**Kick-off: underwater dual-arm manipulator platform**

A decommissioning contractor must clear rubble from a spent fuel pool that nobody can enter. It needs a rope-hung underwater platform with two seven-function hydraulic arms, one to grip and one to cut, and wants the first at the pool within a year. We expect to build one a year.

**Work.** Each tool carries 100 kg at 1.8 m from its arm's first joint, both at once if need be, and no rope may go slack. The gripper takes pieces up to 80 mm thick; the cutter takes 10 mm reinforcing bar. A piece must reach a basket on the opposite side within 40 s. If pressure or power fails, everything stays where it is, load included.

**Place.** Fresh water to 12 m, IP68, with radiation. A pool wall may stand 1.25 m behind the platform's centre. Apart from ropes and lines, nothing may rise more than 1.05 m above the rope pins, or the hoists cannot draw it up.

**Interfaces.** Six 19 mm ropes with eyes for 25 mm pins come down in three pairs, 120° apart. Their pins lie 800 mm from the centre, 11° to each side of a pair's middle, and the ropes lean 11°. The trolley supplies water-glycol at 207 bar and 20 l/min, 24 V and RS-485. Tools mount on ISO 9409-1-80-6-M8.

**Mass.** Aim for 1,100 kg dry. The hoists allow 1.8 t in air with all fluids aboard. For handling off the ropes we need points for standard eye bolts, 8 kN each.

**Money and shop.** The price aim is 900,000 dollars without the trolley. We build special machinery from plate and bar. Our laser takes sheets of 3 by 1.5 m, and our mills take nothing longer than 1 m.

**Design reasoning**

**What 100 kg does at the end of an arm**

A 100 kg piece of steel weighs 981 N in air and about 855 N under water. The arms must work in front of the platform, so a stretched arm holds its load about 3.0 m from the centre, while the long sides of the rope pattern lie only 800 × cos 49° = 525 mm out. Tipping, not strength, is the first problem. It also makes mass ahead expensive: each kilogram at the tool needs 3.0 / 0.83 = 3.6 kg of ballast in the tail.

**One turning carrier, with a heavy tail**

Two arms fixed to the deck would each serve only their own side. I hang both under one carrier, 990 mm ahead of its axis and 385 mm to each side, and turn the carrier. A basket behind is then half a turn away.

Three stainless slabs, about 430 kg at 830 mm behind the axis, give 3.5 kN m. That nearly balances the two stretched arms, at an estimated 4 kN m; the load is left to the platform's own weight on its ropes. Lead would be smaller, but would have to be sealed in. The rearmost corner swings at √(1,075² + 260²) = 1,106 mm, inside the wall's 1,250.

The carrier hangs on a bought slewing ring with 108 teeth. An 18-tooth pinion gives 6:1, so the 350 N m geared motor makes 2,100 N m at its peak. I rate the axis at 1,500 N m, a side push of 500 N at full reach, and 6°/s. The ring carries 24 M12 screws in each race. Arms and ballast nearly cancel; two loads at full reach add 5.9 kN m, or 4 × 5,900 / (24 × 0.40) = 2.5 kN a screw.

**Valves below, in a drum that does not float**

Fourteen arm functions and the slew need thirty work lines. With the valves on the trolley, all thirty would hang in the water. I put fifteen servo valves on the platform, and two supply hoses remain.

They sit in a drum 1,120 mm across and 395 high. Dry, it would lift with 3.8 kN, and at 12 m its lid would carry about 116 kN. I fill it with polyglycol and let a bladder hold it at the pool's pressure. A leak inside is then the worst case: a switch cuts the supply at 0.07 bar and a relief valve holds 0.2 bar, about 20 kN on twelve lid bolts. That allows a 2.5 mm lid and a 3 mm floor, each with twelve ribs. The wide, low shape also leaves height for the box of driver boards and for the neck, whose service socket stands above the box.

**Frames that no mill here can take**

The deck is a box 84 mm deep, with skins of 3 and 2 mm. A solid plate of the same bending stiffness would be (12 × 1.2 × 81.5²)^⅓ = 46 mm thick. At 1,555 mm the deck is too wide for the laser, so each skin is cut in two halves. The carrier is a similar box, 63 mm deep.

The slewing ring and its pinion need true faces, and neither frame fits a mill. I mill the ring's two seats as loose pieces and bed them on the finished weldments in 3 mm of epoxy grout. The deck's seat also has the bore for the motor's nose, so one set-up fixes the gears' centre distance. Sending frames out for machining would cost more and gain nothing.

Stainless 304, laser-cut and welded, serves the frames and the drum. Titanium would be lighter, but not at this price. It goes where ballast multiplies the saving: the arms' links and cheeks are milled from grade 5. At one a year, casting patterns would never pay.

**Seven functions in each arm**

The links measure 121, 851, 483 and 133 mm, and the load's centre lies 2.0 m from the first joint.

*Shoulder.* The load in air asks 981 × 1.89 = 1,850 N m, and I estimate 1,000 more for the arm. A vane actuator would need twice the elbow's torque. A 63 mm cylinder on an 84 mm lever gives 64.5 kN × 0.084 = 5.4 kN m with the arm level. Toward the ends of travel the lever falls to 50 mm at −42° and 37 mm at 78°. That still gives 2,970 and 2,170 N m after losses, against about 2,450 and 1,670 with the forearm held level.

*Azimuth and elbow.* Single-vane actuators need no gears and make the joint's own barrel the housing. Theory gives 20.7 × 72 × (51² − 21.5²) / 2 = 1,590 N m; I rate them at 1,380. At the elbow the cutter's load takes 1,020, which leaves 360 for an estimated 340 of forearm, wrist and cutter. The vane's side load, 20.7 × 72 × 72.5 = 108 kN, puts 96 MPa on two lined bushes good for 180.

*Wrist.* Pitch and yaw use a smaller vane, rated at 660 N m. Pitch carries 855 × 0.56 = 480 N m under water, plus about 110 for wrist and cutter. In air that margin is gone. Roll is a gerotor motor of 170 N m, enough for a load held 170 mm off centre. Its front bearing sees 981 × 298 / 28 = 10.4 kN, hence cylindrical rollers.

Rotors and caps are 420 stainless, nickel-plated because they lie wet against titanium. Every arm joint has a resolver except the shoulder, which has a stroke sensor inside its cylinder.

**Holding 80 mm and cutting 10 mm**

In both tools a piston pulls a crosshead that swings two levers shut. The gripper's 60 mm piston pulls 45.8 kN, and half of that on 29 mm gives 4.4 kN at a tip 150 mm out. Friction of 0.12 then holds 100 kg. Toothed ramps cut to lie parallel at 50 mm would splay about 9° each on a piece of 80 mm, and such friction holds only to 7°. So they lie parallel at 80 mm. That cuts deeper into the fingers, whose backs are raised to leave 17.7 mm at the ramp's inner end: 4,400 × 54 / (20 × 17.7² / 6) = 228 MPa, and about 340 in the 4 mm corner there. Quenched and tempered 420 stainless yields at about 600 and bears this, but the model doesn't specify that treatment yet. The cutter's 80 mm piston pulls 83 kN; half on 42 mm gives about 44 kN on a bar 40 mm from the pivot. A 10 mm bar takes about 25 kN.

**When pressure or power fails**

A holding valve under each servo valve locks the fluid in and relieves it at 230 bar. A normally closed isolation valve vents the manifolds, and with them the line that holds off the slew motor's spring brake: 400 × 6 = 2,400 N m at the ring.

**Lines that turn with the arms**

Thirty hoses and two cables go down a hollow shaft of 75 mm bore and fill a little over a third of it. Above the shaft they lie in a slack spiral, which winds up or out by half a turn. Each arm unplugs at a multi-coupling under the carrier. Hoses cross the wrist in free bows, 580 mm long where the worst angle needs 546.

**Building and serving it**

Weld and passivate the frames. Fit the anchors, grout the seats, then fit ring, motor and carrier, then the drum with its seals, manifolds and lid, then neck, box and ballast. Each arm is built on the bench. Its cheeks are pressed on their splines and screwed down before their dowel holes are reamed, so the spline alone sets the angle. Last come tools, ropes, lines and filling. An arm comes off with six M16 screws and its coupling.

**Check against the brief**

- 100 kg at 1.8 m: to be tested. The drives cover it under water at 2.0 m; elbow and pitch have little to spare with the cutter.
- No slack rope: with 100 kg in one tool, to be tested. At the worst azimuth under water I estimate almost no tension left in one rope.
- 100 kg in both tools at once: missed at 1.8 m. It holds only within 2.2 m of the slew axis and with both azimuths within 45° of ahead, and the controller must enforce this. More ballast would cure it, but mass is already over. It must be added all the same, for the nearly slack rope too: the hoists leave about 1.8 − 1.6 = 0.2 t, and whether that is enough, with brakes and checks on the arms, and where to put it have to be worked out for all azimuths, loaded and empty, since in the tail it would slacken a rope when the arms are swung back.
- 80 mm grip: met by calculation. The toothed ramps near the fingertips open to about 96 mm at their inner end, lie parallel on a piece of 80 mm and hold 2 × 4,400 × 0.12 = 1,056 N, against 855 under water.
- 10 mm bar: met by calculation.
- Basket in 40 s: met; half a turn takes 180 / 6 = 30 s, and in the 10 s left the shoulder can turn 150° to lift and lower.
- Holding on failure: missed so far, and to be tested. The roll has no brake, and its gerotor may leak and let an off-centre load creep round. It needs a spring-applied brake, released by a line that is vented with the manifolds; feed-through and couplings are full and must be enlarged for it. A burst hose between drum and arm would also let a joint or jaw go, so checks must sit on the actuators, with reliefs of their own, and shut at a burst even while the supply runs; elbow and pitch have to be reckoned again with the longer and heavier wrist.
- 12 m and IP68: to be tested. The box's 6 mm top bears about 0.4 × 0.118 × 300² / 6² = 118 MPa.
- Radiation: cameras are bought tolerant; boards and seals are to be tested, at a dose that the buyer must name. Radiation harms PTFE early, so vane seals, hub seals and bush liners may need another material.
- Wall at 1.25 m: met by the tail, 1.11 m; the arms cannot swing past such a wall. The slew needs a limit there, and we must ask the buyer whether a basket is ever wanted on that side.
- Height: met with the arms folded, 0.91 m above the rope pins. An upright arm reaches about 1.6 m, so hoisting must be locked until both are folded; a way to fold them after a failure is still to be designed.
- Ropes and tool flange: met as given.
- Supply: pressure and voltage as given. All joints, jaws and slew at rated speed would draw 2 × 9.9 + 1.4 + 0.6 = 21.8 l/min, over the 20, so the software must share out the flow.
- Dry mass of 1,100 kg: missed, about 1,260 kg, of which 430 is ballast. Will the buyer take up to 1,260 + 200 = 1,460 kg for taut ropes, brakes and checks, as the hoists allow?
- Filled mass: met, about 1.6 t; with ballast, brakes and checks added it may reach the full 1.8 t, and is to be weighed.
- Lifting points: six bosses take M20 eye bolts to DIN 580, good for 8.4 kN up to 45°; three carry the filled platform with 1,600 × 9.81 / 3 / cos 30° = 6.0 kN each, or 6.8 kN at 1.8 t, if they share it equally. They lie 690 mm out, so one reaches 8 kN once the centre of gravity is 690 × (8 / 6.8 − 1) / 2 = 61 mm off the middle; the new ballast's place and the arms' pose for lifting have to be checked for this, and the 8 kN is to be proof-loaded.
- First at the pool within a year: not shown; it needs a schedule with the delivery times of bought parts and titanium.
- Price: not costed; parts and hours must be added up against the 900,000 dollars before release. Laser-cut weldments, grouted seats, a bought slewing ring and titanium only in arms and tools serve it.

The model that follows has none of these changes yet. Ballast, roll brake and actuator checks hold up its release.

design.py (build123d, millimetres) builds the pieces and their assembly, and ends with product, the parts list, where each made piece names the folder of its shop programs. Its other words: bodies: what moves as one, the first standing still; joins: how the copies of a body hold; joints: a tree, each at 0 in the pose drawn; stops: copies that meet at the end of a range; loops: pins that close a linkage; couples: gears, screws, belts and cables; cables: drawn only; order: each copy with the way it comes from, and how far; show: about six seconds of the product at work; stands: false if it is held, hung or bolted down; mounted: what a wall, door or bench holds; part_of: the larger machine; yearly: how many are made in a year; spec: the ratings, loads, sizes and flows of such a product; drives: what moves each axis; tools: tool points with their payload; tolerances: datums, sizes and fits that matter, by piece. Part 1 of 5:

FILE: design.py
"""Rope-hung underwater platform with two seven-function hydraulic arms."""
from functools import cache
from math import acos, atan2, cos, degrees, hypot, pi, radians, sin, tan
from types import SimpleNamespace as Sizes

from build123d import *


# ---- Deck. Heights on the platform count from the top of the deck, bearings from +x.
DECK_HEIGHT = 541.1
LONG_EDGE, SHORT_EDGE = 635, 920  # from the centre
CORNERS = (90, 210, 330)
DECK_TOP, DECK_WEB, DECK_BOTTOM = 3, 79, 2  # a ribbed box: with 5 kN on a rope, 140 MPa at most and a fifth of its buckling load
DECK_UNDER = -(DECK_TOP + DECK_WEB + DECK_BOTTOM)
DECK_LIP, BAR, BAR_BEND = 10, 4, 22  # BAR: thickness of edges and ribs
CENTRE_D, CENTRE_WALL = 220, 3
LEG_D, LEG_WALL, LEG_R, LEG_PAD = 114.3, 2, 480, 6  # 4 inch pipe
SLIP = 0.2  # play of a piece that is welded into a cut hole
EDGE_BREAK, VENT_D = 0.5, 8  # chamfer on cut edges; vent and drain of a welded hollow
WELD_SLOT, DECK_SLOTS, CARRIER_SLOTS = 50, (145, 255, 400, 520, 660), range(-540, 780, 140)  # where the bottom plates are welded to the ribs
HOIST_D, HOIST_H, HOIST_R, HOIST_SPREAD = 110, 20, 690, 25
HOIST_THREAD, HOIST_SPIGOT, HOIST_DEPTH = 20, 50, 20  # for the 30 mm shank of a DIN 580 M20 eye or of a swivel ring
GUSSET_AT, GUSSET_LENGTH = 60 - HOIST_SPREAD, 140  # degrees from the middle of a long edge
DECK_WINDOWS = [(240, 440, -36), (240, 440, 36), (140, 660, 0)]  # in the bottom: diameter, radius and degrees from a corner
DECK_EYES = [(-50, -560), (50, -560)]  # camera and lamp, which look down

# ---- Rope anchors
ANCHOR_R, ANCHOR_SPREAD = 800, 11
DOME_D, DOME_H, DOME_SLOT, DOME_FLATS = 136, 58, 36, 104
SHANK_D, SLEEVE_BORE, SLEEVE_D, THRUST_T = 50, 56, 70, 3  # THRUST_T: the flange of the bush
SHANK_END, RETAINER_T, RETAINER_PCD = DECK_UNDER - THRUST_T - 0.4, 8, 28
ANCHOR_PIN, ANCHOR_PIN_Z = 25, 28
ROPE_D, ROPE_LENGTH, ROPE_LAY, ROPE_LEAN, ROPE_TURN = 19, 1560, 130, 11, 74
TERMINAL_D, TERMINAL_LENGTH, SWAGE = 42, 215, 130

# ---- Slew axis
MODULE, RING_TEETH, PINION_TEETH, BACKLASH = 5, 108, 18, 0.3
PINION_AT = (0, MODULE * (RING_TEETH + PINION_TEETH) / 2)
RING_BORE, RING_RACE, RING_H, RING_STEP = 370, 445, 46, 10
INNER_PCD, OUTER_PCD, RING_SCREWS = 400, 490, 24
SEAT_D, SEAT_H, SEAT_LUG, PILOT_H, PILOT_W, PILOT_PLAY = 436, 21, 9, 4, 20, 0.15
BED, NUT_RING_W, NUT_RING_T = 3, 30, 12  # BED: the grout behind each seat, 1 to 5 as the weldment lies
SEAT_TOOLING, HUB_TOOLING = RING_BORE - PILOT_W - 2, RING_RACE - PILOT_W - 2  # circles of tooling holes
HUB_D, HUB_T = 526, 16
CLAMP_RING_W = 28
RING_TOP = DECK_UNDER - BED - SEAT_H
HUB_TOP = RING_TOP - RING_H - RING_STEP
CARRIER_TOP = HUB_TOP - HUB_T - BED
PINION_Z, PINION_FACE, PINION_H, PINION_BORE, PINION_SCREW = HUB_TOP + 3, 45, 62, 32, 54
KEY_W, KEY_TO = 10, 19.3  # DIN 6885, 10 x 8
MOTOR_NOSE, MOTOR_PCD, MOTOR_PAD, MOTOR_FLANGE, MOTOR_H = 100, 144, 12, 10, 150
SHAFT_D, SHAFT_WALL, SHAFT_FLANGE, SHAFT_PCD = 100, 5, 10, 128
SHAFT_HUB, SHAFT_SEAT, SHAFT_SPIGOT, SHRINK = 26, 91, 25, 0.08  # the tube is shrunk on flange and head
HEAD_Z, HEAD_H, HEAD_NOSE, NOSE_D, HEAD_BORE = 150, 82, 30, 97, 75
HEAD_THREAD, HEAD_THREADED, FEED_THROUGH_H = 80, 16, 30  # M80x1.5
SEAL_D, SEAL_H, SEAL_PCD, SEAL_FLANGE, SEAL_TOP, SEAL_LEAD_Z, GUIDE_D, GUIDE_H = 120, 12, 164, 10, 40, 36.5, 104, 8
SLEW_RESOLVER, SLEW_COLLAR, SLEW_COLLAR_SCREW = (130, 100), (136, 16), 9.5  # diameter and bore; diameter and height; height of its set screws

# ---- Carrier: x forward, between the arms
SLEW = -30
CARRIER_PLATE, CARRIER_WEB, CARRIER_FLOOR, CARRIER_RIB = 4, 55, 4, 8  # a ribbed box
CARRIER_UNDER = CARRIER_TOP - CARRIER_PLATE - CARRIER_WEB - CARRIER_FLOOR
CARRIER_EDGE = [(-730, 0), (-730, 160), (-115, 286), (190, 286), (640, 490), (810, 490), (810, 0)]  # middle of the edge bar
CARRIER_WINDOW = 170  # in the bottom, and in the top under the hub
CARRIER_LIP, RIB_Y, CARRIER_BOSSES = 10, 122, [(268, -308), (268, 308)]
CARRIER_VENTS = [(x, side * y) for x, y in ((-520, 160), (-140, 255), (330, 300), (640, 450)) for side in (-1, 1)]
RIB_X = (CARRIER_EDGE[0][0] + BAR, CARRIER_EDGE[-1][0] - BAR)  # clear of the bent edge bar
ARM_AT = (990, 385)
BASE_BOLTS = [(x, y) for x in (-208, -250, -292) for y in (-58, 58)]  # from the azimuth axis
BASE_DOWELS = [(-205, -25), (-295, 25)]
PAD_X, PAD_W, BASE_RISE, BASE_FLANGE = (-312, -188), 146, 64, 24
PAD_UNDER, TAIL_AT = CARRIER_UNDER - 1, (-410, 0)  # a third pad, in the tail, takes the counterweight
PADS_AT = [(ARM_AT[0], -ARM_AT[1]), ARM_AT, TAIL_AT]
MULTI_AT, MULTI, MULTI_SCREWS = (490, 180), (130, 60, 76), [(x, y) for x in (-57, 57) for y in (-22, 22)]  # an arm's coupling

# ---- Counterweight, on the carrier's tail. All six ropes stay taut, in air and under water, at any reach and slew with 100 kg in either tool or 50 kg in both,
# and with 100 kg in both within 2.2 m of the slew axis while both azimuths are within 45 degrees of ahead
WEIGHT_T, WEIGHT_X, WEIGHT_W, WEIGHT_R = 100, (-960, -600), 826, 2
UPPER_WEIGHT, LOWER_WEIGHT = ((-935, -770), (-210, 210)), ((-1075, -725), (-260, 260))
WEIGHT_BOLTS = [(x, y) for x in (-900, -805) for y in (-160, 160)]
PLATE_X, PLATE_T, PLATE_SCREWS = (-958, -635), 3, [(x, z) for x in (-125, 125) for z in (-30, 30)]
BUMPER, BUMPER_AT, BUMPER_SCREWS = (138, 198, 38), (-889, 314), [(0, -36), (0, 36)]

# ---- Drum
DRUM_R, DRUM_Z, LID_TOP = 560, 185, 580
SHELL_T, FLOOR_T, LID_T, DOUBLER_T = 2.5, 3, 2.5, 8  # floor and lid are ribbed skins, doubled on the inside where they are bolted or tapped
FLOOR_Z, CEILING = DRUM_Z + FLOOR_T, LID_TOP - LID_T
PORT_Z, LID_Z = FLOOR_Z + DOUBLER_T, CEILING - DOUBLER_T
FLOOR_RIB_H, FLOOR_RIB_END, FLOOR_RIB_DEEP = 30, 6, (200, 440)  # between the posts, under the floor; the radii where it has its full height
LID_RIB_T, LID_RIB_H, LID_RIB_END, LID_RIB_DEEP = 5, 40, 20, (45, 400)  # the same toward each post, under the lid
LID_RING_R, LID_TAB_R, CROWN_D = 535, 470, 220  # the ribs lie on tabs of the lid's ring, and a crown plate joins them in the middle
PORT_PAD_D, LEG_DOUBLER_W, BLIND_D, BLIND_H = 40, 120, 18, 22
POSTS, POST_D, LUG_R = 12, 38, 27
POST_WALL, POST_PLUG = 1.5, 12
POST_R = DRUM_R + POST_D / 2
GASKET_T, GASKET_GAP, GASKET_W, RIM_W, RIM_T, SHELL_GAP = 20, 15.5, 12, 18, 5, 5  # squeezed 1.5 to 7.5 where the weldment strays by 3
# The drum is filled with polyglycol, which a bladder keeps at the pool's pressure: it does not float, and no water is pressed in.
BLADDER_D, BLADDER_H, BLADDER_AT = 300, 200, (370, 60)  # radius and bearing
FILL_AT, DRAIN_AT = (0, 0), (450, 240)  # in the lid and in the floor
# A leak inside flattens the bladder. At 0.07 bar a switch then shuts off the supply; a relief valve keeps the drum under 0.2 bar, at which the lid's ribs bear 160 MPa.
RELIEF_AT, LEAK_SWITCH_AT, LEAK_SWITCH_H = (450, 120), (450, 265), 60  # in the floor
MOTOR_UNIONS, MOTOR_PORTS, UNION_H = [(205, 90), (230, 120)], [(60, 48), (46, 113)], 22  # the slew motor's brake and case drain: in the floor; radius and height on the motor
SHELL_H = LID_Z - SHELL_GAP - FLOOR_Z
FITTING_BEARINGS, FITTING_Z, FITTING_HOLE = (189, 203), [265 + 46 * row for row in range(6)], 16.5
HOSE_BEARINGS, HOSE_D, HOSE_CLAMP_Z = (280, 10), 28, (340, 535)
LINE_BEARING, LINE_D, LINE_CLAMP_Z = 240, 16, (268, 333, 386)
RAIL_T, RAIL_Z = 10, (235, 562)
CLAMP_H, CLAMP_SCREWS, LINE_CLAMP_H = 44, (-23, 23), 36
HOSE_R, COUPLING_Z, COUPLING_H = DRUM_R + RAIL_T + CLAMP_H / 2, 118, 110
HOSE_BORE, FERRULE, SKY = 16, 34, 1640  # SKY: where the lines to the trolley are cut off
HOSE_Z = COUPLING_Z + COUPLING_H - FERRULE
INLET_R, INLET_STUD, DISTRIBUTOR_H = 300, 34, 40  # bulkheads in the floor
LID_GLAND, LIFT_POST = (505, 8), 2  # radius and bearing; the post with the lifting eye

# ---- Neck
NECK_D, NECK_WALL, NECK_H, NECK_FLANGE = 254, 2.5, 338, 12
NECK_FOOT_D, NECK_FOOT_PCD, NECK_TOP_D, NECK_TOP_PCD = 312, 286, 350, 320
NECK_HOLE, NECK_HOLES = 45, [(318, 48), (318, 246), (60, 90)]  # bearing and height
NECK_CAP_D, NECK_CAP_PCD, NECK_CAP_T, NECK_MOUTH = 256, 200, 6, 160

# ---- Box: x outward from the neck
BOX_AT, BOX_X, BOX_Y, BOX_RIM = (440, 200), 300, 375, 17
FOOT_H, FOOT_W, FOOT_X, FOOT_Y, FOOT_SCREWS = 60, 40, (-130, 70), 150, (-100, 40)
TRAY_H, TRAY_FLOOR, TRAY_LIP, TRAY_WALL = 52, 10, 10, 7
BOX_GASKET, BOX_GROOVE, GROOVE_W, GROOVE_AT = 5, 4, 8, -0.5  # a square cord in the tray's rim
HOOD_FLANGE, HOOD_H, HOOD_T, HOOD_TOP = 5, 192, 5, 6
EARTH_H, EARTH_AT, BOND_AT = 18, (-140, 80), (90, 32)  # bosses on the hood's outer and near sides
BOX_SCREWS = ([(s * (BOX_X + BOX_RIM + 1) / 2, y) for s in (-1, 1) for y in (-165, -55, 55, 165)]
              + [(x, s * (BOX_Y + BOX_RIM + 1) / 2) for s in (-1, 1) for x in (-120, 0, 120)])
TRAY_GLANDS, TRAY_INLETS, TRAY_GLAND_Z = [-120 + 40 * k for k in range(7)], (-135, -95), 25

# ---- Boards and valves
BOARD_T, STANDOFF = 1.6, 8
DRIVER_BOARD, SENSOR_BOARD, BOARD_MARGIN = (150, 100), (140, 56), 5
DRIVER_INLET, DRIVER_OUTLETS, COIL_PLUGS = (-67, 0), [(-50, 42), (-50, -42)], [(x, y) for y in (42, -42) for x in (-19, 6, 31, 56)]
ENABLE_PLUG = (-33, -42)
SENSOR_INLET, SENSOR_PLUGS = (-63, 0), [(x, y) for y in (22, -22) for x in (7, 25, 43)]
DRIVERS_AT, SLEW_BOARD_AT = [(0, -65), (0, 65)], (-110, 20)
MANIFOLD, MANIFOLDS_AT = (190, 114, 55), [(290, 330), (290, 150)]
STATIONS = [(x, y) for y in (-28, 28) for x in (-66, -22, 22, 66)]
VALVE_PORT, VALVE_PORT_R, VALVE_SCREWS = 3.8, 6.1, [(x, y) for x in (-11.9, 11.9) for y in (-13.1, 13.1)]  # ISO 10372, size 01
WORK_WAYS, GALLERY_Y, GALLERY_Z = {-1: (-7.5, 39), 1: (7.5, 25)}, 10.5, 14  # beside a station, and their heights
MANIFOLD_SCREWS, MANIFOLD_SINK = [(-44, 0), (44, 0)], 40
VALVE_W, VALVE_H, VALVE_FOOT, HOLDING_H, BLANK_H = 40, 54, 14, 25, 10
ISOLATOR_W, ISOLATOR_H, SOLENOID_D, SOLENOID_END = 50, 60, 38, 85
WORK_HOSE, ARM_HOSE = 8, 6  # outside; their bores are 4 mm as far as an arm's coupling, and 3 mm in the arm
SLEW_BUNDLE, TRUNK, HARNESS = 54, 24, 20  # 30 work hoses and 2 cables; seven of them; six arm hoses round a cable
BUNDLE_BEND = 165  # of the bundles for the wrists, whose slack hangs under the carrier
WRIST_HOSE, WRIST_DRAIN = 580, 630  # free lengths; drawn tight round the knuckle, at the worst pitch and yaw, they need 546 and 590
LAMP_LEAD, LAMP_LEAD_TURN = 710, 25  # its free length, and how close behind the lamp it turns outward to pass the forearm

# ---- Arm. A link lies along x and turns about z.
SHOULDER_OFFSET, UPPER_ARM, FOREARM, KNUCKLE = 121, 851, 483, 133
LIMITS = dict(azimuth=(-120, 120), shoulder=(-42, 78), elbow=(-160, 110), pitch=(-90, 90), yaw=(-90, 90), roll=None)  # the roll is endless
POSES = dict(right=dict(azimuth=0, shoulder=70, elbow=-145, pitch=11, yaw=0, roll=0),
             left=dict(azimuth=0, shoulder=62, elbow=-132, pitch=52, yaw=52, roll=90))
PRESSURE = 20.7  # MPa

# Vane actuators: LARGE at azimuth and elbow, SMALL at wrist pitch and yaw
END_WALL, CAP_FLANGE, SIDE_GAP, VANE, ROOT_R, END_PLAY = 19, 11, 2, 16, 10.5, 0.05
BUSH_LENGTH, BUSH_WALL, BUSH_FLANGE, BUSH_SEAT, BUSH_FRICTION, CORD = 14, 2, 1.9, 14.2, 0.04, 2.5
HUB_SEAL, HUB_SEAL_T, SQUEEZE = 5, 3, 0.18
FLOOR_R = 6  # between bore and floor: 200 MPa there with 207 bar all round the large chamber
CORNER_W, CORNER_H, CORNER_SEAT = 1.5, 2.5, 2.2  # the ring that fills the corner between bore and cap, and the depth of its rebate
SHIM_T, THRUST_PLAY, VANE_PLAY = 0.5, 0.025, 0.15  # each side: a bush's flange meets its shim long before the vane meets cap or floor
SHIM_SEAT = SHIM_T + THRUST_PLAY + BUSH_FLANGE - SIDE_GAP
VANE_SLOT, VANE_GROOVE, VANE_CAP, ENERGISER = 10.2, 5, 2.4, 8  # width and depth of the vane's groove; wall of its PTFE cap; width of the rubber under it
DAM_SLOT, DAM_GROOVE, DAM_STRIP, DAM_SEAL = 4.4, 3.4, 2, 3.4  # the same round the abutment
FLUTE, SPLINE_PRESS = 4.2, 0.03  # the round-toothed spline between rotor and cheeks is pressed, and has no backlash
RESOLVER_D, RESOLVER_BORE, RESOLVER_T, RESOLVER_SUNK = 78, 56, 3.7, 3
RESOLVER_LEAD = (RESOLVER_D + RESOLVER_BORE) / 4
CAP_SINK, DOWEL_DEPTH, FEED_D, FEED_Y, BANJO = 6.5, 7, 4.2, VANE / 2 + 2.2, (12, 5)  # BANJO: where its hose leaves
LARGE = Sizes(name="Large", r=64, width=110, bore=102, hub=43, journal=40, spline=39, teeth=18, swing=136, feed=9, cap_screws=24,
              pin=10, pin_length=85, pins=[(-37, -9), (-37, 9)], shim=50,
              cheek="Large cheek", cheek_t=18, cheek_length=165, cheek_half=54, ears=None, screw=10, screw_length=25, sink=10.5,
              screws=[(-122, -26), (-122, 26), (-151, -40), (-151, 40)], dowel=12, dowel_length=24, dowel_hole=16, dowels=[(-148, -21), (-148, 21)],
              way=-136, way_d=18, cover_h=26)
SMALL = Sizes(name="Small", r=54, width=92, bore=82, hub=36, journal=30, spline=29, teeth=14, swing=91, feed=8, cap_screws=16,
              pin=8, pin_length=65, pins=[(-26, -13), (-26, 13)], shim=42,
              cheek="Small cheek", cheek_t=14, cheek_length=114, cheek_half=44, ears=None, screw=8, screw_length=16, sink=8.5,
              screws=[(-74, -29), (-74, 29), (-101, -29), (-101, 29)], dowel=10, dowel_length=20, dowel_hole=12, dowels=[(-87, -17), (-87, 17)],
              way=-87, way_d=14, cover_h=20)
# The azimuth's cheeks bear the tilting moment of the whole arm, on two dowels that stand far apart in ears
AZIMUTH = Sizes(**vars(LARGE) | dict(cheek="Azimuth cheek", ears=-125, screws=[(x, y) for x in (-151, -122) for y in (-26, 26)],
                                     dowel=20, dowel_length=40, dowel_hole=18, dowels=[(-145, -54), (-145, 54)]))
WAIST, WAIST_R = 68, 45  # of these cheeks: the raised upper arm swings into its coves at the azimuth's ends
COVER_D, COVER_DISC, COVER_W, COVER_CHANNEL, COVER_SCREW_Y = 84, 8, 38, 28, 31
YAW_ENTRY, YAW_ENTRY_D = (-78, 8), 14  # where the lines go in under the yaw cover

# Shoulder
TONGUE_W, TONGUE_R, EYE_W, EYE_R = 66, 44, 30, 22
SHOULDER_PIN, PIN_HEAD, PIN_HEAD_SCREWS, CYLINDER_PIN = 30, 6, [(0, -24), (0, 24)], 20
ROD_PIN_AT = (22, -82)  # forward and up from the shoulder axis
BASE_PIN_AT = (440, -25)  # on the upper arm
BORE, BARREL_D, BARREL_THREAD, ROD_D, ROD_HOLLOW = 63, 75, 68, 28, 155
PISTON_SEAL, GUIDE_RING, GUIDE_RINGS_AT = (11, 4.2), (3, 4), (3, 17)  # grooves, less than the bore and wide; the seal's is ISO 7425-1
CAP_END, BARREL_END, GLAND_HEAD, SPIGOT, THREADED = 50, 272, 26, 24, 15  # the first two from the base pin
PISTON_H, ROD_LENGTH, EYE_NECK, STUD, STUD_D, RELIEF_R = 24, 234, 36, 24, 20, 1
ROD_HARD = (33, 204)  # from the rod's piston end: all that runs in seal and gland, short of both threads
ROD_NOSE_D, ROD_NOSE = ROD_D - 1.4, 2  # the seal's lead-in
CAP_PORT, GLAND_PORT, GLAND_SEAL, SENSOR_SEAT, SENSOR_LEAD = 40, 9, 12, 35, 24.5
CLOCK_SHIM, PORT_BANJO = 1, (18, 9)  # under the gland; where a port's hose leaves
SPOT_D, SPOT_FACE, PIN_GROOVE, PIN_SCREW_Y = 17, 1.5, 6.5, 24.5

# Upper arm and forearm
ARM_W = LARGE.width + 2 * SIDE_GAP
ROOT_BOSS, CRANK = 55, -25  # the elbow cheeks lie at CRANK to the upper arm
BACK_EDGE = [(0, ROOT_BOSS), (320, ROOT_BOSS), (735, 133)]
FRONT_EDGE = [(0, -ROOT_BOSS), (235, -77), (472, -77), (778, 34)]
WINDOW_X, FORK_END, RIB_END, RIB_WAY, FRAME_WALL = (62, 420), 90, 468, 22, 21
SIDE_T, SIDE_INSET, SIDE_SCREW_INSET = 4, 5, 13.5
BACK_SCREWS, FRONT_SCREWS = (70, 190, 310, 430, 550, 670), (70, 230, 350, 465, 560, 655)
FORE_HALF, FORE_STEP, FORE_BAY, BAY_HALF, BAY_WEB = 52, 367, (92, 340), 33, 8
FORE_COVER, FORE_GASKET, FORE_GAP = (276, 92), 3, 2.5
BAY_X = sum(FORE_BAY) / 2
FORE_SCREWS = [(x, y) for x in (-116, -39, 39, 116) for y in (-39, 39)]
FORE_TOOLING = [(x, y) for x in (-100, -20, 20, 100) for y in (-39, 39)]
BAY_CONNECTORS = [(106, -20)] + [(x, y) for y in (20, -20) for x in (128, 326, 304)]  # one for each plug of the board
FORE_ENTRY_X, ARM_EXIT, FORE_WAY_Z, GROMMET_D = -80, (570, 30), -22, 30
BAND_TURN, BAND_X, BAND_PITCH, BAND_Z, BAND_BAR = 20, 478, 34, 61.5, 4  # square to the front edge
BAND_STUD, SADDLE_Y, STRAP_X, SLEEVE, RING_STAND = 190, -60, 232, 58, 50
RIB_D, RIB_PITCH = 5, 14  # round the sleeve

# ---- Wrist and tools: z along the tool, from the yaw axis
ROLL_D, ROLL_Z, COLLAR_D, COLLAR_Z = 128, (58, 167), 156, (120, 128)
GEROTOR_D, GEROTOR_Z, GEROTOR_PCD, DRIVE_HEX = 70, (68, 112), 58, 22
GEROTOR_DOWEL, GEROTOR_DOWELS, GEROTOR_BACK = (8, 16), [(-27, 0), (27, 0)], 4  # two dowels take the motor's torque, with 3.4 kN each
BEARING_D, BEARING_BORE, BEARING_W, BEARING_Z = 80, 50, 16, (120, 148)  # NUP 1010
ROLL_RESOLVER_Z, CLIP_T = (BEARING_Z[0] + BEARING_W, BEARING_Z[1]), 2
ROLL_CAP, ROLL_PCD, ROLL_SEAL = 12, 114, (56, 72, 8)
FLANGE_Z, FLANGE_D, FLANGE_PCD, FLANGE_RECESS = (181, 197), 100, 80, 50  # ISO 9409-1-80-6-M8
GUARD_AF, GUARD_T, GUARD_H, GUARD_PCD = 264, 3, 46, 142
GUARD_PORT_R, GUARD_PORTS, LEAD_BEARING = 102, (130, 155, 180, 205, 230, 255), 90
RING_PORT_Z, RING_PORT_PITCH, ROLL_LEAD_Z = 75, 9, 142  # each of the four circuits has a level of its own, between two O-rings
RING_PORTS = [RING_PORT_Z + k * RING_PORT_PITCH for k in range(5)]
ROLL_PORT_Z, JAW_PORT_Z, ROLL_DRAIN_Z = RING_PORTS[:4:2], RING_PORTS[1::2], RING_PORTS[4]  # motor and case drain on one side, jaw swivel and resolver on the other
RING_SEALS = [z - RING_PORT_PITCH / 2 for z in RING_PORTS]
MASTER_H, ADAPTER_H = 22, 16
TOOL_Z = FLANGE_Z[1] + MASTER_H + ADAPTER_H
JAW_SPIGOT, ROD_BUSH, ROD_SEAL, ROD_GAP, JAW_RINGS_AT = 8, 10, 6, 0.2, (4, 16)  # ROD_GAP: behind the seal, on the diameter
FINGER_T, FINGER_TEETH = 20, (6, 3.5, 1.5)  # pitch, gullet radius and depth
# Heights in a tool count from the back of its body
GRIPPER = Sizes(pieces=("Tool body", "Tool cover", "Jaw rod", "Jaw piston", "Finger", "Cross pin", "Pivot pin", "Jaw bush", "Jaw guide ring"),
                outline=[(52, 0), (78, 38), (78, 84), (58, 116)], width=100, ears=56, cover=8, cover_screws=(FLANGE_PCD, 6), bore=60, rod=28, stud=20, piston=24, stroke=10,
                crosshead=52, crosshead_z=(62, 69, 98), fork=36, pin=10, pin_at=(13, 86), pin_length=39.5, pivot=16, pivot_at=(42, 91), slot_z=70, slot=FINGER_T + 0.6, jaw=150)
CUTTER = Sizes(pieces=("Cutter body", "Cutter cover", "Cutter rod", "Cutter piston", "Cutter blade", "Cutter cross pin", "Cutter pivot pin", "Cutter bush", "Cutter guide ring"),
               outline=[(62, 0), (92, 44), (92, 108), (74, 136)], width=116, ears=76, cover=20, sink=8.5, cover_screws=(98, 12, 15), bore=80, rod=36, stud=24, piston=24, stroke=15,
               crosshead=72, crosshead_z=(67, 77, 120), fork=44, pin=16, pin_at=(16, 103.5), pin_length=55, pivot=25, pivot_at=(58, 111), slot_z=83, slot=FINGER_T + 0.1, jaw=120)
BLADE_GAP, BLADE_LAND = 0.8, 0.45  # between the shear faces; the flat of an edge

PITCH = {3: 0.5, 4: 0.7, 5: 0.8, 6: 1, 8: 1.25, 10: 1.5, 12: 1.75, 16: 2}
CLEAR = {3: 3.2, 4: 4.5, 5: 5.5, 6: 6.6, 8: 9, 10: 11, 12: 13.5, 16: 17.5, 20: 21}
SINK = {5: 10, 6: 11, 8: 15, 10: 18, 12: 20}
COUNTERSINK = 9.1  # ISO 10642 M4
CUT = Mode.SUBTRACT


# ---------------------------------------------------------------- features
def polar(r, bearing):
    return r * cos(radians(bearing)), r * sin(radians(bearing))


def ring(pcd, count, start=0):
    return [polar(pcd / 2, start + 360 * k / count) for k in range(count)]


def turned(point, angle, origin=(0, 0)):
    x, y = polar(hypot(*point), degrees(atan2(point[1], point[0])) + angle)
    return origin[0] + x, origin[1] + y


def level(z):
    return Plane.XY.offset(z)


def outline(corners, plane=Plane.XY):
    """A face through corners (x, y) or (x, y, radius)."""
    with BuildSketch(plane) as sketch:
        with BuildLine():
            Polyline(*[c[:2] for c in corners], close=True)
        make_face()
        for x, y, radius in (c for c in corners if len(c) == 3):
            fillet(sketch.vertices().sort_by_distance((x, y, 0))[0], radius)
    return sketch.sketch


def panel(xs, ys, radius=0, plane=Plane.XY):
    corners = [(xs[0], ys[0]), (xs[1], ys[0]), (xs[1], ys[1]), (xs[0], ys[1])]
    return outline([(*c, radius) if radius else c for c in corners], plane)


def span(size, middle=0):
    return middle - size / 2, middle + size / 2


def lathe(*profile):
    """Revolves corners (diameter, z) about z."""
    revolve(outline([(c[0] / 2, *c[1:]) for c in profile], Plane.XZ), Axis.Z)


def discs(plane, points, d, bore=0):
    with BuildSketch(plane) as sketch:
        with Locations(*points):
            Circle(d / 2)
            if bore:
                Circle(bore / 2, mode=CUT)
    return sketch.sketch


def boss(d, z0, z1, bore=0, mode=Mode.ADD):
    extrude(discs(level(z0), [(0, 0)], d, bore), z1 - z0, mode=mode)


def hexagon(flats, z0, z1, mode=Mode.ADD, rotation=0):
    with BuildSketch(level(z0)) as sketch:
        RegularPolygon(flats / 2, 6, major_radius=False, rotation=rotation)
    extrude(sketch.sketch, z1 - z0, mode=mode)


def holes(plane, points, d, depth):
    """Holes into the face on that plane; a negative depth goes along its normal."""
    extrude(discs(plane, points, d), -depth, mode=CUT)


def tapped(plane, points, d, depth, pitch=None):
    """Blind threads, drilled three pitches deeper."""
    pitch = pitch or PITCH[d]
    holes(plane, points, d, depth)
    holes(plane, points, round(d - pitch, 1), depth + 3 * pitch * depth / abs(depth))


def counterbored(plane, points, d, depth, sink):
    holes(plane, points, CLEAR[d], depth)
    holes(plane, points, SINK[d], sink)


def ports(plane, points, way, depth):
    """Ports to ISO 9974-1, M10x1, on spot faces, with a way of that diameter behind them."""
    holes(plane, points, SPOT_D, SPOT_FACE)
    tapped(plane, points, 10, 10, 1)
    holes(plane, points, way, depth)


def weld_slots(places, width, thickness):
    with BuildSketch() as slots, Locations(*places):
        SlotOverall(WELD_SLOT, width)
    extrude(slots.sketch, thickness, mode=CUT)


def break_edges(plate, sides=(0, -1)):
    """Chamfers the edges that a plate has so far; sides: 0 its underside, -1 its top."""
    chamfer([edge for side in sides for edge in plate.edges().group_by(Axis.Z)[side]], EDGE_BREAK)


def make_web(corners, thickness):
    """A rib that stands on edge along x."""
    with BuildPart() as p:
        extrude(outline(corners, Plane.XZ), thickness / 2, both=True)
    return p.part


def lead_in(z, d, way=1, size=0.6):
    """Chamfers the mouth of a bore on the z axis; way: the side that it opens to."""
    revolve(outline([(0, z), (d / 2 + size, z), (d / 2, z - way * size), (0, z - way * size)], Plane.XZ), Axis.Z, mode=CUT)


def gear(teeth, plane):
    """Involute teeth of 20 degrees, the first on +x."""
    pitch_r = MODULE * teeth / 2
    base, root, tip = pitch_r * cos(radians(20)), pitch_r - 1.25 * MODULE, pitch_r + MODULE
    involute = lambda r: tan(acos(base / r)) - acos(base / r)
    half = lambda r: degrees((pi * MODULE / 2 - BACKLASH) / (2 * pitch_r) + involute(pitch_r) - involute(max(r, base)))
    flare = degrees(0.38 * MODULE / root) if root < base else 0
    radii = [max(base, root) + (tip - max(base, root)) * k / 4 for k in range(5)]
    with BuildSketch(plane) as sketch:
        edges = []
        for at in (360 * k / teeth for k in range(teeth)):
            for side in (-1, 1):
                edges.append(Edge.make_spline([Vector(polar(r, at + side * half(r))) for r in radii]))
                if root < base:  # the hob's fillet
                    edges.append(Edge.make_spline([Vector(polar(r, at + side * (half(root) + k * flare))) for r, k in ((base, 0), (root + 1.5, 0.15), (root + 0.45, 0.5), (root, 1))]))
            edges.append(Edge.make_three_point_arc(*[polar(tip, at + s * half(tip)) for s in (-1, 0, 1)]))
            edges.append(Edge.make_three_point_arc(*[polar(root, at + a) for a in (half(root) + flare, 180 / teeth, 360 / teeth - half(root) - flare)]))
        add(Face(Wire(edges)))
    return sketch.sketch


@cache
def make_ring(d, bore, height):
    """Tubes, bosses, washers, gaskets, seals, resolver rings and bearing rings."""
    with BuildPart() as p:
        boss(d, 0, height, bore)
    return p.part


@cache
def make_pin(d, length, lead=1):
    with BuildPart() as p:
        lathe((0, 0), (d - 2 * lead, 0), (d, lead), (d, length - lead), (d - 2 * lead, length), (0, length))
    return p.part


def make_clevis_pin(d, grip, head, groove, width):
    """A head at one end, a circlip's groove at the other."""
    with BuildPart() as p:
        d, end = d - 0.04, -grip - 0.2
        lathe((0, end - 4), (d - 2, end - 4), (d, end - 3), (d, end - width), (groove, end - width), (groove, end), (d, end), (d, 0), (head, 0), (head, 3), (head - 2, 4), (0, 4))
    return p.part


def make_flange(d, bore, thickness, *patterns):
    with BuildPart() as p:
        boss(d, 0, thickness, bore)
        for points, hole in patterns:
            holes(Plane.XY, points, hole, -thickness)
    return p.part


def make_edge_bar(path, height):
    with BuildPart() as p:
        with BuildLine() as middle:
            FilletPolyline(*path, radius=BAR_BEND)
        with BuildSketch(Plane((*path[0], height / 2), x_dir=(0, 0, 1), z_dir=Vector(path[1]) - Vector(path[0]))):
            Rectangle(height, BAR)
        sweep(path=middle.wire())
    return p.part


# ---------------------------------------------------------------- deck
ANCHORS = [(corner, side) for corner in CORNERS for side in (-1, 1)]
ANCHOR_POINTS = [polar(ANCHOR_R, corner + side * ANCHOR_SPREAD) for corner, side in ANCHORS]
HOIST_POINTS = [polar(HOIST_R, corner + side * HOIST_SPREAD) for corner, side in ANCHORS]
LEG_POINTS = [polar(LEG_R, corner) for corner in CORNERS]
DECK_VENTS = ([turned((LEG_R, y), corner) for corner in CORNERS for y in span(LEG_D / 2)]  # under legs and domes
              + [turned((0, -side * SHANK_D), corner, at) for at, (corner, side) in zip(ANCHOR_POINTS, ANCHORS)])
GUSSETS = [Pos(*at) * Rot(0, 0, corner + 60 * side) for at, (corner, side) in zip(HOIST_POINTS, ANCHORS)]  # square to the long edges
INNER_SCREWS, OUTER_SCREWS = (ring(pcd, RING_SCREWS, 180 / RING_SCREWS) for pcd in (INNER_PCD, OUTER_PCD))


def deck_corners(grow):
    half = (LONG_EDGE + grow - (SHORT_EDGE + grow) * cos(radians(60))) / sin(radians(60))
    return [turned((SHORT_EDGE + grow, side * half), corner) for corner, side in ANCHORS]


DECK_EDGE = [polar(LONG_EDGE - BAR / 2, 30), *deck_corners(-BAR / 2)[:2], polar(LONG_EDGE - BAR / 2, 150)]


def deck_plate(thickness, grow):
    extrude(outline([(*c, BAR_BEND + BAR / 2) for c in deck_corners(grow)]), thickness)


def deck_bores(thickness, centre_hole):
    holes(Plane.XY, [(0, 0)], centre_hole, -thickness)
    holes(Plane.XY, ANCHOR_POINTS, SLEEVE_D + SLIP, -thickness)
    holes(Plane.XY, [PINION_AT], MOTOR_NOSE + 3, -thickness)


def deck_half(thickness):
    holes(Plane.XY, DECK_VENTS, VENT_D, -thickness)
    split(bisect_by=Plane.YZ, keep=Keep.BOTTOM)  # two halves, for the laser's table


def make_deck_top():
    with BuildPart() as p:
        deck_plate(DECK_TOP, 0)
        break_edges(p)
        deck_bores(DECK_TOP, CENTRE_D + SLIP)
        deck_half(DECK_TOP)
        holes(Plane.XY, HOIST_POINTS, HOIST_SPIGOT + SLIP, -DECK_TOP)
    return p.part


def make_deck_bottom():
    with BuildPart() as p:
        deck_plate(DECK_BOTTOM, DECK_LIP)
        for d, r, beside in DECK_WINDOWS:  # they flood and drain the deck
            holes(Plane.XY, [polar(r, corner + beside) for corner in CORNERS], d, -DECK_BOTTOM)
        weld_slots([Rot(0, 0, corner + side * ANCHOR_SPREAD) * Pos(r, 0) for corner, side in ANCHORS for r in DECK_SLOTS], BAR, DECK_BOTTOM)
        weld_slots([Rot(0, 0, CORNERS[0] + 60) * Pos(r, 0) for r in DECK_SLOTS[:-1]] + GUSSETS, BAR, DECK_BOTTOM)  # the third spoke lies under the seam
        deck_bores(DECK_BOTTOM, CENTRE_D - 30)
        holes(Plane.XY, INNER_SCREWS, 16, -DECK_BOTTOM)
        break_edges(p)
        deck_half(DECK_BOTTOM)
        holes(Plane.XY, DECK_EYES[:1], CLEAR[12], -DECK_BOTTOM)
    return p.part


def make_deck_edge():
    return make_edge_bar(DECK_EDGE, DECK_WEB)


def make_deck_web(end):
    """From the centre tube outward, over the nut ring."""
    start, (inside, outside) = CENTRE_D / 2, span(NUT_RING_W + 1, INNER_PCD / 2)
    return make_web([(start, 0), (inside, 0), (inside, NUT_RING_T), (outside, NUT_RING_T), (outside, 0), (end, 0), (end, DECK_WEB), (start, DECK_WEB)], BAR)


def make_deck_rib():
    return make_deck_web(ANCHOR_R - SLEEVE_D / 2)


def make_deck_spoke():
    return make_deck_web(LONG_EDGE - BAR)


def make_hoist_gusset():
    """Takes the pull on a hoist boss, whose spigot lies in its notch, to the deck's edge and to both plates."""
    end, half, notch = LONG_EDGE - BAR - polar(HOIST_R, GUSSET_AT)[0], (HOIST_SPIGOT + SLIP) / 2, DECK_WEB + DECK_TOP - HOIST_DEPTH
    start = end - GUSSET_LENGTH
    return make_web([(start, 0), (end, 0), (end, DECK_WEB), (half, DECK_WEB), (half, notch), (-half, notch), (-half, DECK_WEB), (start, DECK_WEB)], BAR)


def make_nut_ring():
    """Welded into the ribs; the slewing ring's screws reach it through seat, grout and bottom plate."""
    return make_flange(INNER_PCD + NUT_RING_W, INNER_PCD - NUT_RING_W, NUT_RING_T, (INNER_SCREWS, 12))


def make_deck_boss():
    """Gives a camera or a lamp its thread, in the deck or under the carrier's edge."""
    return make_ring(30, 12, 18)


def make_hoist_boss():
    """Takes a hoist ring when the platform is moved off its ropes; any three bear the filled machine, 1.6 t."""
    with BuildPart() as p:
        lathe((0, -HOIST_DEPTH), (HOIST_SPIGOT - 2, -HOIST_DEPTH), (HOIST_SPIGOT, 1 - HOIST_DEPTH), (HOIST_SPIGOT, 0), (HOIST_D, 0), (HOIST_D, HOIST_H, 8), (0, HOIST_H))
        holes(level(HOIST_H), [(0, 0)], HOIST_THREAD, HOIST_H + HOIST_DEPTH)
    return p.part


def make_centre_tube():
    return make_ring(CENTRE_D, CENTRE_D - 2 * CENTRE_WALL, DRUM_Z + DECK_TOP + DECK_WEB)


def make_leg():
    return make_ring(LEG_D, LEG_D - 2 * LEG_WALL, DRUM_Z - LEG_PAD)


def make_leg_pad():
    with BuildPart() as p:
        spigot = LEG_D - 2 * LEG_WALL - SLIP
        lathe((0, -14), (34, -14), (36, -13), (36, -2), (spigot - 1, -2), (spigot, -1.5), (spigot, 0), (LEG_D, 0), (LEG_D, LEG_PAD - 1), (LEG_D - 2, LEG_PAD), (0, LEG_PAD))
        holes(level(LEG_PAD), [(0, 0)], 16, LEG_PAD + 14)
    return p.part


def make_bearing_seat():
    """Its face, its pilot and the bore for the motor's nose are cut in one set-up: they fix the centre distance of the gears. It is grouted to the deck, and no weld warps it."""
    with BuildPart() as p:
        with BuildSketch(level(SEAT_H)) as plan:
            Circle(SEAT_D / 2)
            with Locations((0, PINION_AT[1] / 2)):
                SlotCenterToCenter(PINION_AT[1], MOTOR_NOSE + 40, rotation=90)
            fillet([v for v in plan.vertices() if 100 < v.Y < PINION_AT[1] - 1], 20)
        extrude(amount=-SEAT_LUG)
        boss(SEAT_D, 0, SEAT_H)
        break_edges(p, [0])
        boss(RING_BORE - PILOT_PLAY, -PILOT_H, 0)
        boss(RING_BORE - 2 * PILOT_W, -PILOT_H, SEAT_H, mode=CUT)
        holes(level(SEAT_H), [PINION_AT], MOTOR_NOSE, SEAT_LUG)
        holes(Plane.XY, INNER_SCREWS, CLEAR[12], -SEAT_H)
        holes(level(SEAT_H), ring(SEAT_TOOLING, 8), CLEAR[6], SEAT_H + PILOT_H)
    return p.part


def make_motor_pad():
    return make_flange(176, MOTOR_NOSE + 3, MOTOR_PAD, (ring(MOTOR_PCD, 4, 45), 10))


def make_anchor_sleeve():
    with BuildPart() as p:
        h = -DECK_UNDER
        lathe((SLEEVE_BORE + 2, 0), (SLEEVE_D, 0), (SLEEVE_D, h), (SLEEVE_BORE + 2, h), (SLEEVE_BORE, h - 1), (SLEEVE_BORE, 1))
    return p.part


def make_anchor_bush():
    """Pressed in from below; its flange bears the rope's pull."""
    with BuildPart() as p:
        h, d = -DECK_UNDER - 1, SLEEVE_BORE + 0.04
        lathe((SHANK_D, -THRUST_T), (SLEEVE_D - 4, -THRUST_T), (SLEEVE_D - 4, 0), (d, 0), (d, h - 1), (d - 1, h), (SHANK_D + 1, h), (SHANK_D, h - 1))
    return p.part


def make_anchor_dome():
    """Swivels in its sleeve; the rope's terminal swings in the slot."""
    with BuildPart() as p:
        shank, end = SHANK_D - 0.3, SHANK_END
        lathe((0, end), (shank - 3, end), (shank, end + 1.5), (shank, 0), (DOME_D, 0), (DOME_D, DOME_H, 50), (0, DOME_H))
        extrude(panel(span(DOME_D + 2), span(DOME_SLOT), plane=level(4)), DOME_H, mode=CUT)
        for side in (-1, 1):
            holes(Plane.XZ.offset(side * DOME_FLATS / 2), [(0, ANCHOR_PIN_Z)], 36, -side * 20)
        holes(Plane.XZ.offset(DOME_D / 2), [(0, ANCHOR_PIN_Z)], ANCHOR_PIN, DOME_D)
        tapped(level(end), ring(RETAINER_PCD, 3), 10, -20)
    return p.part


def make_anchor_pin():
    return make_clevis_pin(ANCHOR_PIN, DOME_FLATS, 32, 23.9, 1.3)  # DIN 471, 25 x 1.2


def make_anchor_retainer():
    """On three screws, which the swivelling cannot undo."""
    return make_flange(SLEEVE_D - 4, 0, RETAINER_T, (ring(RETAINER_PCD, 3), CLEAR[10]))


# ---------------------------------------------------------------- slew axis and carrier
def make_slew_pinion():
    with BuildPart() as p:
        extrude(gear(PINION_TEETH, Plane.XY), PINION_FACE)
        boss(62, PINION_FACE, PINION_H)
        boss(PINION_BORE, 0, PINION_H, mode=CUT)
        lead_in(PINION_H, PINION_BORE)
        extrude(panel((0, KEY_TO), span(KEY_W)), PINION_H, mode=CUT)
        holes(Plane.YZ, [(0, PINION_SCREW)], 8, 32)
    return p.part


def shaft_spigot(z, way):
    """From its shoulder at z."""
    d = SHAFT_SEAT + SHRINK
    return [(d, z), (d, z + way * (SHAFT_SPIGOT - 2)), (d - 1, z + way * SHAFT_SPIGOT), (HEAD_BORE + 6, z + way * SHAFT_SPIGOT), (HEAD_BORE, z + way * (SHAFT_SPIGOT - 5))]


def make_slew_flange():
    with BuildPart() as p:
        pilot = SHAFT_D - 0.04
        lathe((HEAD_BORE, PILOT_H), (HEAD_BORE + 16, -PILOT_H), (pilot - 1, -PILOT_H), (pilot, 0.5 - PILOT_H), (pilot, 0), (148, 0), (148, SHAFT_FLANGE), (SHAFT_D, SHAFT_FLANGE),
              (SHAFT_D, SHAFT_HUB), *shaft_spigot(SHAFT_HUB, 1))
        holes(Plane.XY, ring(SHAFT_PCD, 6), CLEAR[8], -SHAFT_FLANGE)
    return p.part


def make_slew_tube():
    length = HEAD_Z - HUB_TOP - SHAFT_HUB
    mouth = [(SHAFT_SEAT, 0), (SHAFT_SEAT, SHAFT_SPIGOT + 1), (SHAFT_D - 2 * SHAFT_WALL, SHAFT_SPIGOT + 2)]
    with BuildPart() as p:
        lathe((SHAFT_D, 0), (SHAFT_D, length), *[(d, length - z) for d, z in mouth], *mouth[::-1])
    return p.part


def make_slew_head():
    """The potted feed-through screws into its nose and closes the hollow shaft; hoses and cables fill 37% of its bore."""
    with BuildPart() as p:
        nose, top = NOSE_D - 0.05, HEAD_H + HEAD_NOSE
        relief = top - HEAD_THREADED
        lathe(*shaft_spigot(0, -1)[::-1], (SHAFT_D, 0), (SHAFT_D, HEAD_H - 2), (nose, HEAD_H + 2), (nose, top - 1), (nose - 2, top),
              (HEAD_THREAD, top), (HEAD_THREAD, relief), (HEAD_THREAD + 0.5, relief), (HEAD_THREAD + 0.5, relief - 3), (HEAD_BORE, relief - 3))
    return p.part

def make_seal_housing():
    """Its guide ring centres it on the shaft before the screws, in their wide holes, are tightened. The resolver's stator lies in its top."""
    with BuildPart() as p:
        recess, floor = SLEW_RESOLVER[0] + 0.2, SEAL_TOP - RESOLVER_SUNK
        lathe((SEAL_D + 2, 0), (184, 0), (184, SEAL_FLANGE), (140, SEAL_FLANGE), (140, SEAL_TOP - 1), (138, SEAL_TOP), (recess, SEAL_TOP),
              (recess, floor), (GUIDE_D - 2, floor), (GUIDE_D - 2, 2 * SEAL_H + 1 + GUIDE_H), (GUIDE_D, 2 * SEAL_H + 1 + GUIDE_H),
              (GUIDE_D, 2 * SEAL_H + 1), (SEAL_D, 2 * SEAL_H + 1), (SEAL_D, 1))
        boss(141, 0, 2.3, 132, CUT)
        holes(Plane.XY, ring(SEAL_PCD, 6), 10, -SEAL_FLANGE)
        holes(Plane.YZ, [(0, SEAL_LEAD_Z)], 3.5, SEAL_PCD / 2)  # for the stator's lead
    return p.part


def make_resolver_collar():
    """Carries the resolver's rotor. It slides on the shaft's nose, 3 mm either way, and is locked on a feeler gauge once the seal housing is tight."""
    (d, height), recess = SLEW_COLLAR, SLEW_RESOLVER[0] + 0.2
    with BuildPart() as p:
        lathe((recess, 0), (d, 0), (d, height - 1), (d - 2, height), (NOSE_D, height), (NOSE_D, RESOLVER_SUNK + 0.6), (NOSE_D + 1.2, RESOLVER_SUNK), (recess, RESOLVER_SUNK))
        for bearing in (0, 90):
            holes(Plane.YZ.rotated((0, 0, bearing)).offset(d / 2), [(0, SLEW_COLLAR_SCREW)], 6, d / 4)
    return p.part


def carrier_plate(thickness):
    corners = CARRIER_EDGE[1:-1]
    with BuildSketch() as sketch:
        add(outline([(x, -y, BAR_BEND) for x, y in corners] + [(x, y, BAR_BEND) for x, y in corners[::-1]]))
        offset(amount=CARRIER_LIP)
    extrude(sketch.sketch, thickness)


def make_carrier_top():
    with BuildPart() as p:
        carrier_plate(CARRIER_PLATE)
        holes(Plane.XY, [(0, 0)], CARRIER_WINDOW, -CARRIER_PLATE)
        break_edges(p)
        holes(Plane.XY, OUTER_SCREWS, CLEAR[12], -CARRIER_PLATE)
        holes(Plane.XY, CARRIER_VENTS, VENT_D, -CARRIER_PLATE)
    return p.part


def make_carrier_hub():
    """Its face, the gear ring's pilot and the shaft's bore are cut in one set-up. It is grouted to the carrier, and the ring's screws clamp it."""
    with BuildPart() as p:
        boss(HUB_D, -HUB_T, 0, SHAFT_D)
        boss(RING_RACE - PILOT_PLAY, 0, PILOT_H, RING_RACE - 2 * PILOT_W)
        holes(Plane.XY, ring(280, 6), 115, HUB_T)
        holes(Plane.XY, ring(SHAFT_PCD, 6), 8, HUB_T)
        holes(Plane.XY, OUTER_SCREWS, CLEAR[12], HUB_T)
        holes(level(PILOT_H), ring(HUB_TOOLING, 8), CLEAR[6], HUB_T + PILOT_H)
    return p.part


def make_carrier_bottom():
    with BuildPart() as p:
        carrier_plate(CARRIER_FLOOR)
        holes(Plane.XY, [(-420, 0), (0, 0), (420, 0), (660, 0)], CARRIER_WINDOW, -CARRIER_FLOOR)
        holes(Plane.XY, OUTER_SCREWS, 24, -CARRIER_FLOOR)
        weld_slots([(x, side * RIB_Y) for x in CARRIER_SLOTS for side in (-1, 1)], CARRIER_RIB, CARRIER_FLOOR)
        for x, y in PADS_AT:
            extrude(panel((x + PAD_X[0] - SLIP / 2, x + PAD_X[1] + SLIP / 2), span(PAD_W + SLIP, y), 10), CARRIER_FLOOR, mode=CUT)
        break_edges(p)
        holes(Plane.XY, CARRIER_VENTS, VENT_D, -CARRIER_FLOOR)
        holes(Plane.XY, [(MULTI_AT[0] + x, side * MULTI_AT[1] + y) for x, y in MULTI_SCREWS for side in (-1, 1)], CLEAR[6], -CARRIER_FLOOR)
    return p.part


def make_nut_bar():
    """Inside the carrier, for two screws of a multi-coupling."""
    with BuildPart() as p:
        extrude(panel(span(MULTI[0]), span(16)), DOUBLER_T)
        holes(Plane.XY, [(x, 0) for x, y in MULTI_SCREWS[::2]], 6, -DOUBLER_T)
    return p.part


def make_carrier_edge():
    return make_edge_bar(CARRIER_EDGE, CARRIER_WEB)


def make_carrier_rib():
    """Notched where it crosses the clamp ring."""
    inside, outside = span(CLAMP_RING_W + 2, OUTER_PCD / 2)
    near, far = (round((r**2 - y**2) ** 0.5) for r, y in zip((inside, outside), span(CARRIER_RIB, RIB_Y)[::-1]))
    notch = [(far, CARRIER_WEB), (far, CARRIER_WEB - DOUBLER_T), (near, CARRIER_WEB - DOUBLER_T), (near, CARRIER_WEB)]
    return make_web([(RIB_X[0], 0), (RIB_X[1], 0), (RIB_X[1], CARRIER_WEB), *notch, *[(-x, z) for x, z in notch[::-1]], (RIB_X[0], CARRIER_WEB)], CARRIER_RIB)


def make_clamp_ring():
    """Welded under the top plate and into the ribs: it takes their load to the gear ring's screws, and spreads the screws' preload over the grout."""
    return make_flange(OUTER_PCD + CLAMP_RING_W, OUTER_PCD - CLAMP_RING_W, DOUBLER_T, (OUTER_SCREWS, CLEAR[12]))


PAD_H = CARRIER_WEB + CARRIER_FLOOR + 1


def make_arm_pad():
    with BuildPart() as p:
        extrude(panel(PAD_X, span(PAD_W), 10), PAD_H)
        extrude(panel(span(100, sum(PAD_X) / 2), span(84), 12, level(16)), PAD_H, mode=CUT)
        holes(Plane.XY, [(sum(PAD_X) / 2, 0)], VENT_D, -PAD_H)
        tapped(Plane.XY, BASE_BOLTS, 16, -30)
        holes(Plane.XY, BASE_DOWELS, 10.1, -12)  # the dowels only locate the arm; the screws hold it by friction
    return p.part


TAIL_HOLES = [(TAIL_AT[0] + x, y) for x, y in BASE_BOLTS]
BUMPER_HOLES = [(BUMPER_AT[0] + x, side * BUMPER_AT[1] + y) for x, y in BUMPER_SCREWS for side in (-1, 1)]


def make_counterweight():
    """Its top lies on z = 0."""
    with BuildPart() as p:
        extrude(panel(WEIGHT_X, span(WEIGHT_W), WEIGHT_R), -WEIGHT_T)
        break_edges(p)
        holes(Plane.XY, TAIL_HOLES + BUMPER_HOLES, CLEAR[16], WEIGHT_T)
        for side in (-1, 1):
            tapped(level((side - 1) * WEIGHT_T / 2), WEIGHT_BOLTS, 16, side * 24)
            tapped(Plane.XZ.offset(side * WEIGHT_W / 2), [(sum(PLATE_X) / 2 + x, z - WEIGHT_T / 2) for x, z in PLATE_SCREWS], 5, side * 15)
    return p.part


def make_weight(xs, ys):
    with BuildPart() as p:
        extrude(panel(xs, ys, WEIGHT_R), WEIGHT_T)
        break_edges(p)
        holes(Plane.XY, WEIGHT_BOLTS, CLEAR[16], -WEIGHT_T)
    return p.part


def make_upper_weight():
    return make_weight(*UPPER_WEIGHT)


def make_lower_weight():
    return make_weight(*LOWER_WEIGHT)


def make_rubbing_plate():
    with BuildPart() as p:
        extrude(panel(span(PLATE_X[1] - PLATE_X[0]), span(WEIGHT_T - 1), 4), PLATE_T)
        holes(Plane.XY, PLATE_SCREWS, CLEAR[5], -PLATE_T)
    return p.part


def make_bumper():
    with BuildPart() as p:
        extrude(panel(span(BUMPER[0]), span(BUMPER[1]), 6), BUMPER[2])
        chamfer(p.edges().group_by(Axis.Z)[-1], 3)
        tapped(Plane.XY, BUMPER_SCREWS, 16, -22)
    return p.part


# ---------------------------------------------------------------- drum, neck and box
POST_POINTS = ring(2 * POST_R, POSTS)
FLOOR_THREADS = ring(SEAL_PCD, 6) + [turned(c, a + 90, polar(r, a)) for r, a in MANIFOLDS_AT for c in MANIFOLD_SCREWS]
INLET_POINTS = [polar(INLET_R, bearing) for bearing in HOSE_BEARINGS]
FLOOR_PORTS = INLET_POINTS + [polar(*at) for at in (BLADDER_AT, DRAIN_AT, RELIEF_AT, LEAK_SWITCH_AT)]
UNION_POINTS = [polar(*at) for at in MOTOR_UNIONS]
TAB_HOLES = ring(2 * (LID_RING_R - 15), POSTS, 2.5)  # for plug welds
LID_PORTS, NECK_SCREWS = [polar(*LID_GLAND), polar(*FILL_AT)], ring(NECK_FOOT_PCD, 8)


def lugged_plate(thickness):
    with BuildSketch() as sketch:
        Circle(DRUM_R + 3)
        lug = outline([(DRUM_R - 20, -62), (POST_R + LUG_R + 14, 0, LUG_R - 3), (DRUM_R - 20, 62)])
        with PolarLocations(0, POSTS):
            add(lug)
        fillet([v for v in sketch.vertices() if abs(hypot(v.X, v.Y) - DRUM_R - 3) < 0.01], 20)
    extrude(sketch.sketch, thickness)


def make_drum_floor():
    with BuildPart() as p:
        lugged_plate(FLOOR_T)
        break_edges(p)
        holes(Plane.XY, [(0, 0)], SHAFT_D + 6, -FLOOR_T)
        holes(Plane.XY, LEG_POINTS, CLEAR[16], -FLOOR_T)
        holes(Plane.XY, FLOOR_PORTS, CLEAR[20], -FLOOR_T)
        holes(Plane.XY, UNION_POINTS, FITTING_HOLE, -FLOOR_T)
        holes(Plane.XY, FLOOR_THREADS, CLEAR[8], -FLOOR_T)
        holes(Plane.XY, POST_POINTS, VENT_D, -FLOOR_T)
    return p.part


def make_floor_rib():
    start, (inner, outer) = CENTRE_D / 2 + 4, FLOOR_RIB_DEEP
    return make_web([(start, 0), (start, -FLOOR_RIB_END), (inner, -FLOOR_RIB_H), (outer, -FLOOR_RIB_H), (DRUM_R, -FLOOR_RIB_END), (DRUM_R, 0)], BAR)


def make_seal_pad():
    """The seat of the seal housing, over the centre tube; it is welded tight round both edges."""
    return make_flange(CENTRE_D, SHAFT_D + 14, DOUBLER_T, (ring(SEAL_PCD, 6), CLEAR[8]))


def make_port_pad():
    """Welded tight inside floor or lid, for a thread M20x1.5."""
    return make_ring(PORT_PAD_D, 20, DOUBLER_T)


def make_leg_doubler():
    """Takes a leg's load to the shell; it is welded tight all round."""
    with BuildPart() as p:
        extrude(panel((LEG_R - LEG_DOUBLER_W / 2, 2 * DRUM_R), span(LEG_DOUBLER_W), 30), DOUBLER_T)
        boss(2 * (DRUM_R - SHELL_T) - SLIP, 0, DOUBLER_T, mode=Mode.INTERSECT)
        holes(Plane.XY, [(LEG_R, 0)], CLEAR[16], -DOUBLER_T)
    return p.part


def shell_half():
    revolve(panel((DRUM_R - SHELL_T, DRUM_R), (0, SHELL_H), plane=Plane.XZ), Axis.Z, 180)


def make_rear_shell():
    with BuildPart() as p:
        shell_half()
    return p.part


def make_front_shell():
    with BuildPart() as p:
        shell_half()
        for bearing in FITTING_BEARINGS:
            holes(Plane.YZ.rotated((0, 0, bearing - 180)).offset(DRUM_R), [(0, z - FLOOR_Z) for z in FITTING_Z], FITTING_HOLE, 2 * SHELL_T)
    return p.part


def make_drum_rim():
    """Sunk into the shell, which backs the gasket; it is welded last, at its depth under a straight edge across the posts."""
    return make_ring(2 * (DRUM_R - SHELL_T) - SLIP, 2 * (DRUM_R - SHELL_T - RIM_W), RIM_T)


def make_lid_gasket():
    outside = DRUM_R - SHELL_T - 2
    return make_ring(2 * outside, 2 * (outside - GASKET_W), GASKET_T)


def make_blind_cap():
    """A closed nut, welded tight behind a screw's hole in the drum's floor or lid."""
    with BuildPart() as p:
        lathe((0, 0), (BLIND_D, 0), (BLIND_D, BLIND_H - 1), (BLIND_D - 2, BLIND_H), (0, BLIND_H))
        tapped(Plane.XY, [(0, 0)], 8, -12)
    return p.part


def make_drum_post():
    return make_ring(POST_D, POST_D - 2 * POST_WALL, LID_Z - FLOOR_Z)


def make_post_plug():
    """Welded flush into the top of a post, for a bolt of the lid."""
    return make_ring(POST_D - 2 * POST_WALL - SLIP, 12, POST_PLUG)


def make_rail(width, points):
    with BuildPart() as p:
        extrude(panel(RAIL_Z, span(width)), RAIL_T)
        holes(Plane.XY, points, 6, -RAIL_T)
    return p.part


def make_hose_rail():
    return make_rail(60, [(z, y) for z in HOSE_CLAMP_Z for y in CLAMP_SCREWS])


def make_line_rail():
    return make_rail(25, [(z - 14, 0) for z in LINE_CLAMP_Z])


def make_drum_lid():
    with BuildPart() as p:
        lugged_plate(LID_T)
        break_edges(p, [-1])
        holes(Plane.XY, POST_POINTS, CLEAR[12] + 0.5, -LID_T)
        holes(Plane.XY, NECK_SCREWS, CLEAR[8], -LID_T)
        holes(Plane.XY, LID_PORTS, CLEAR[20], -LID_T)
    return p.part
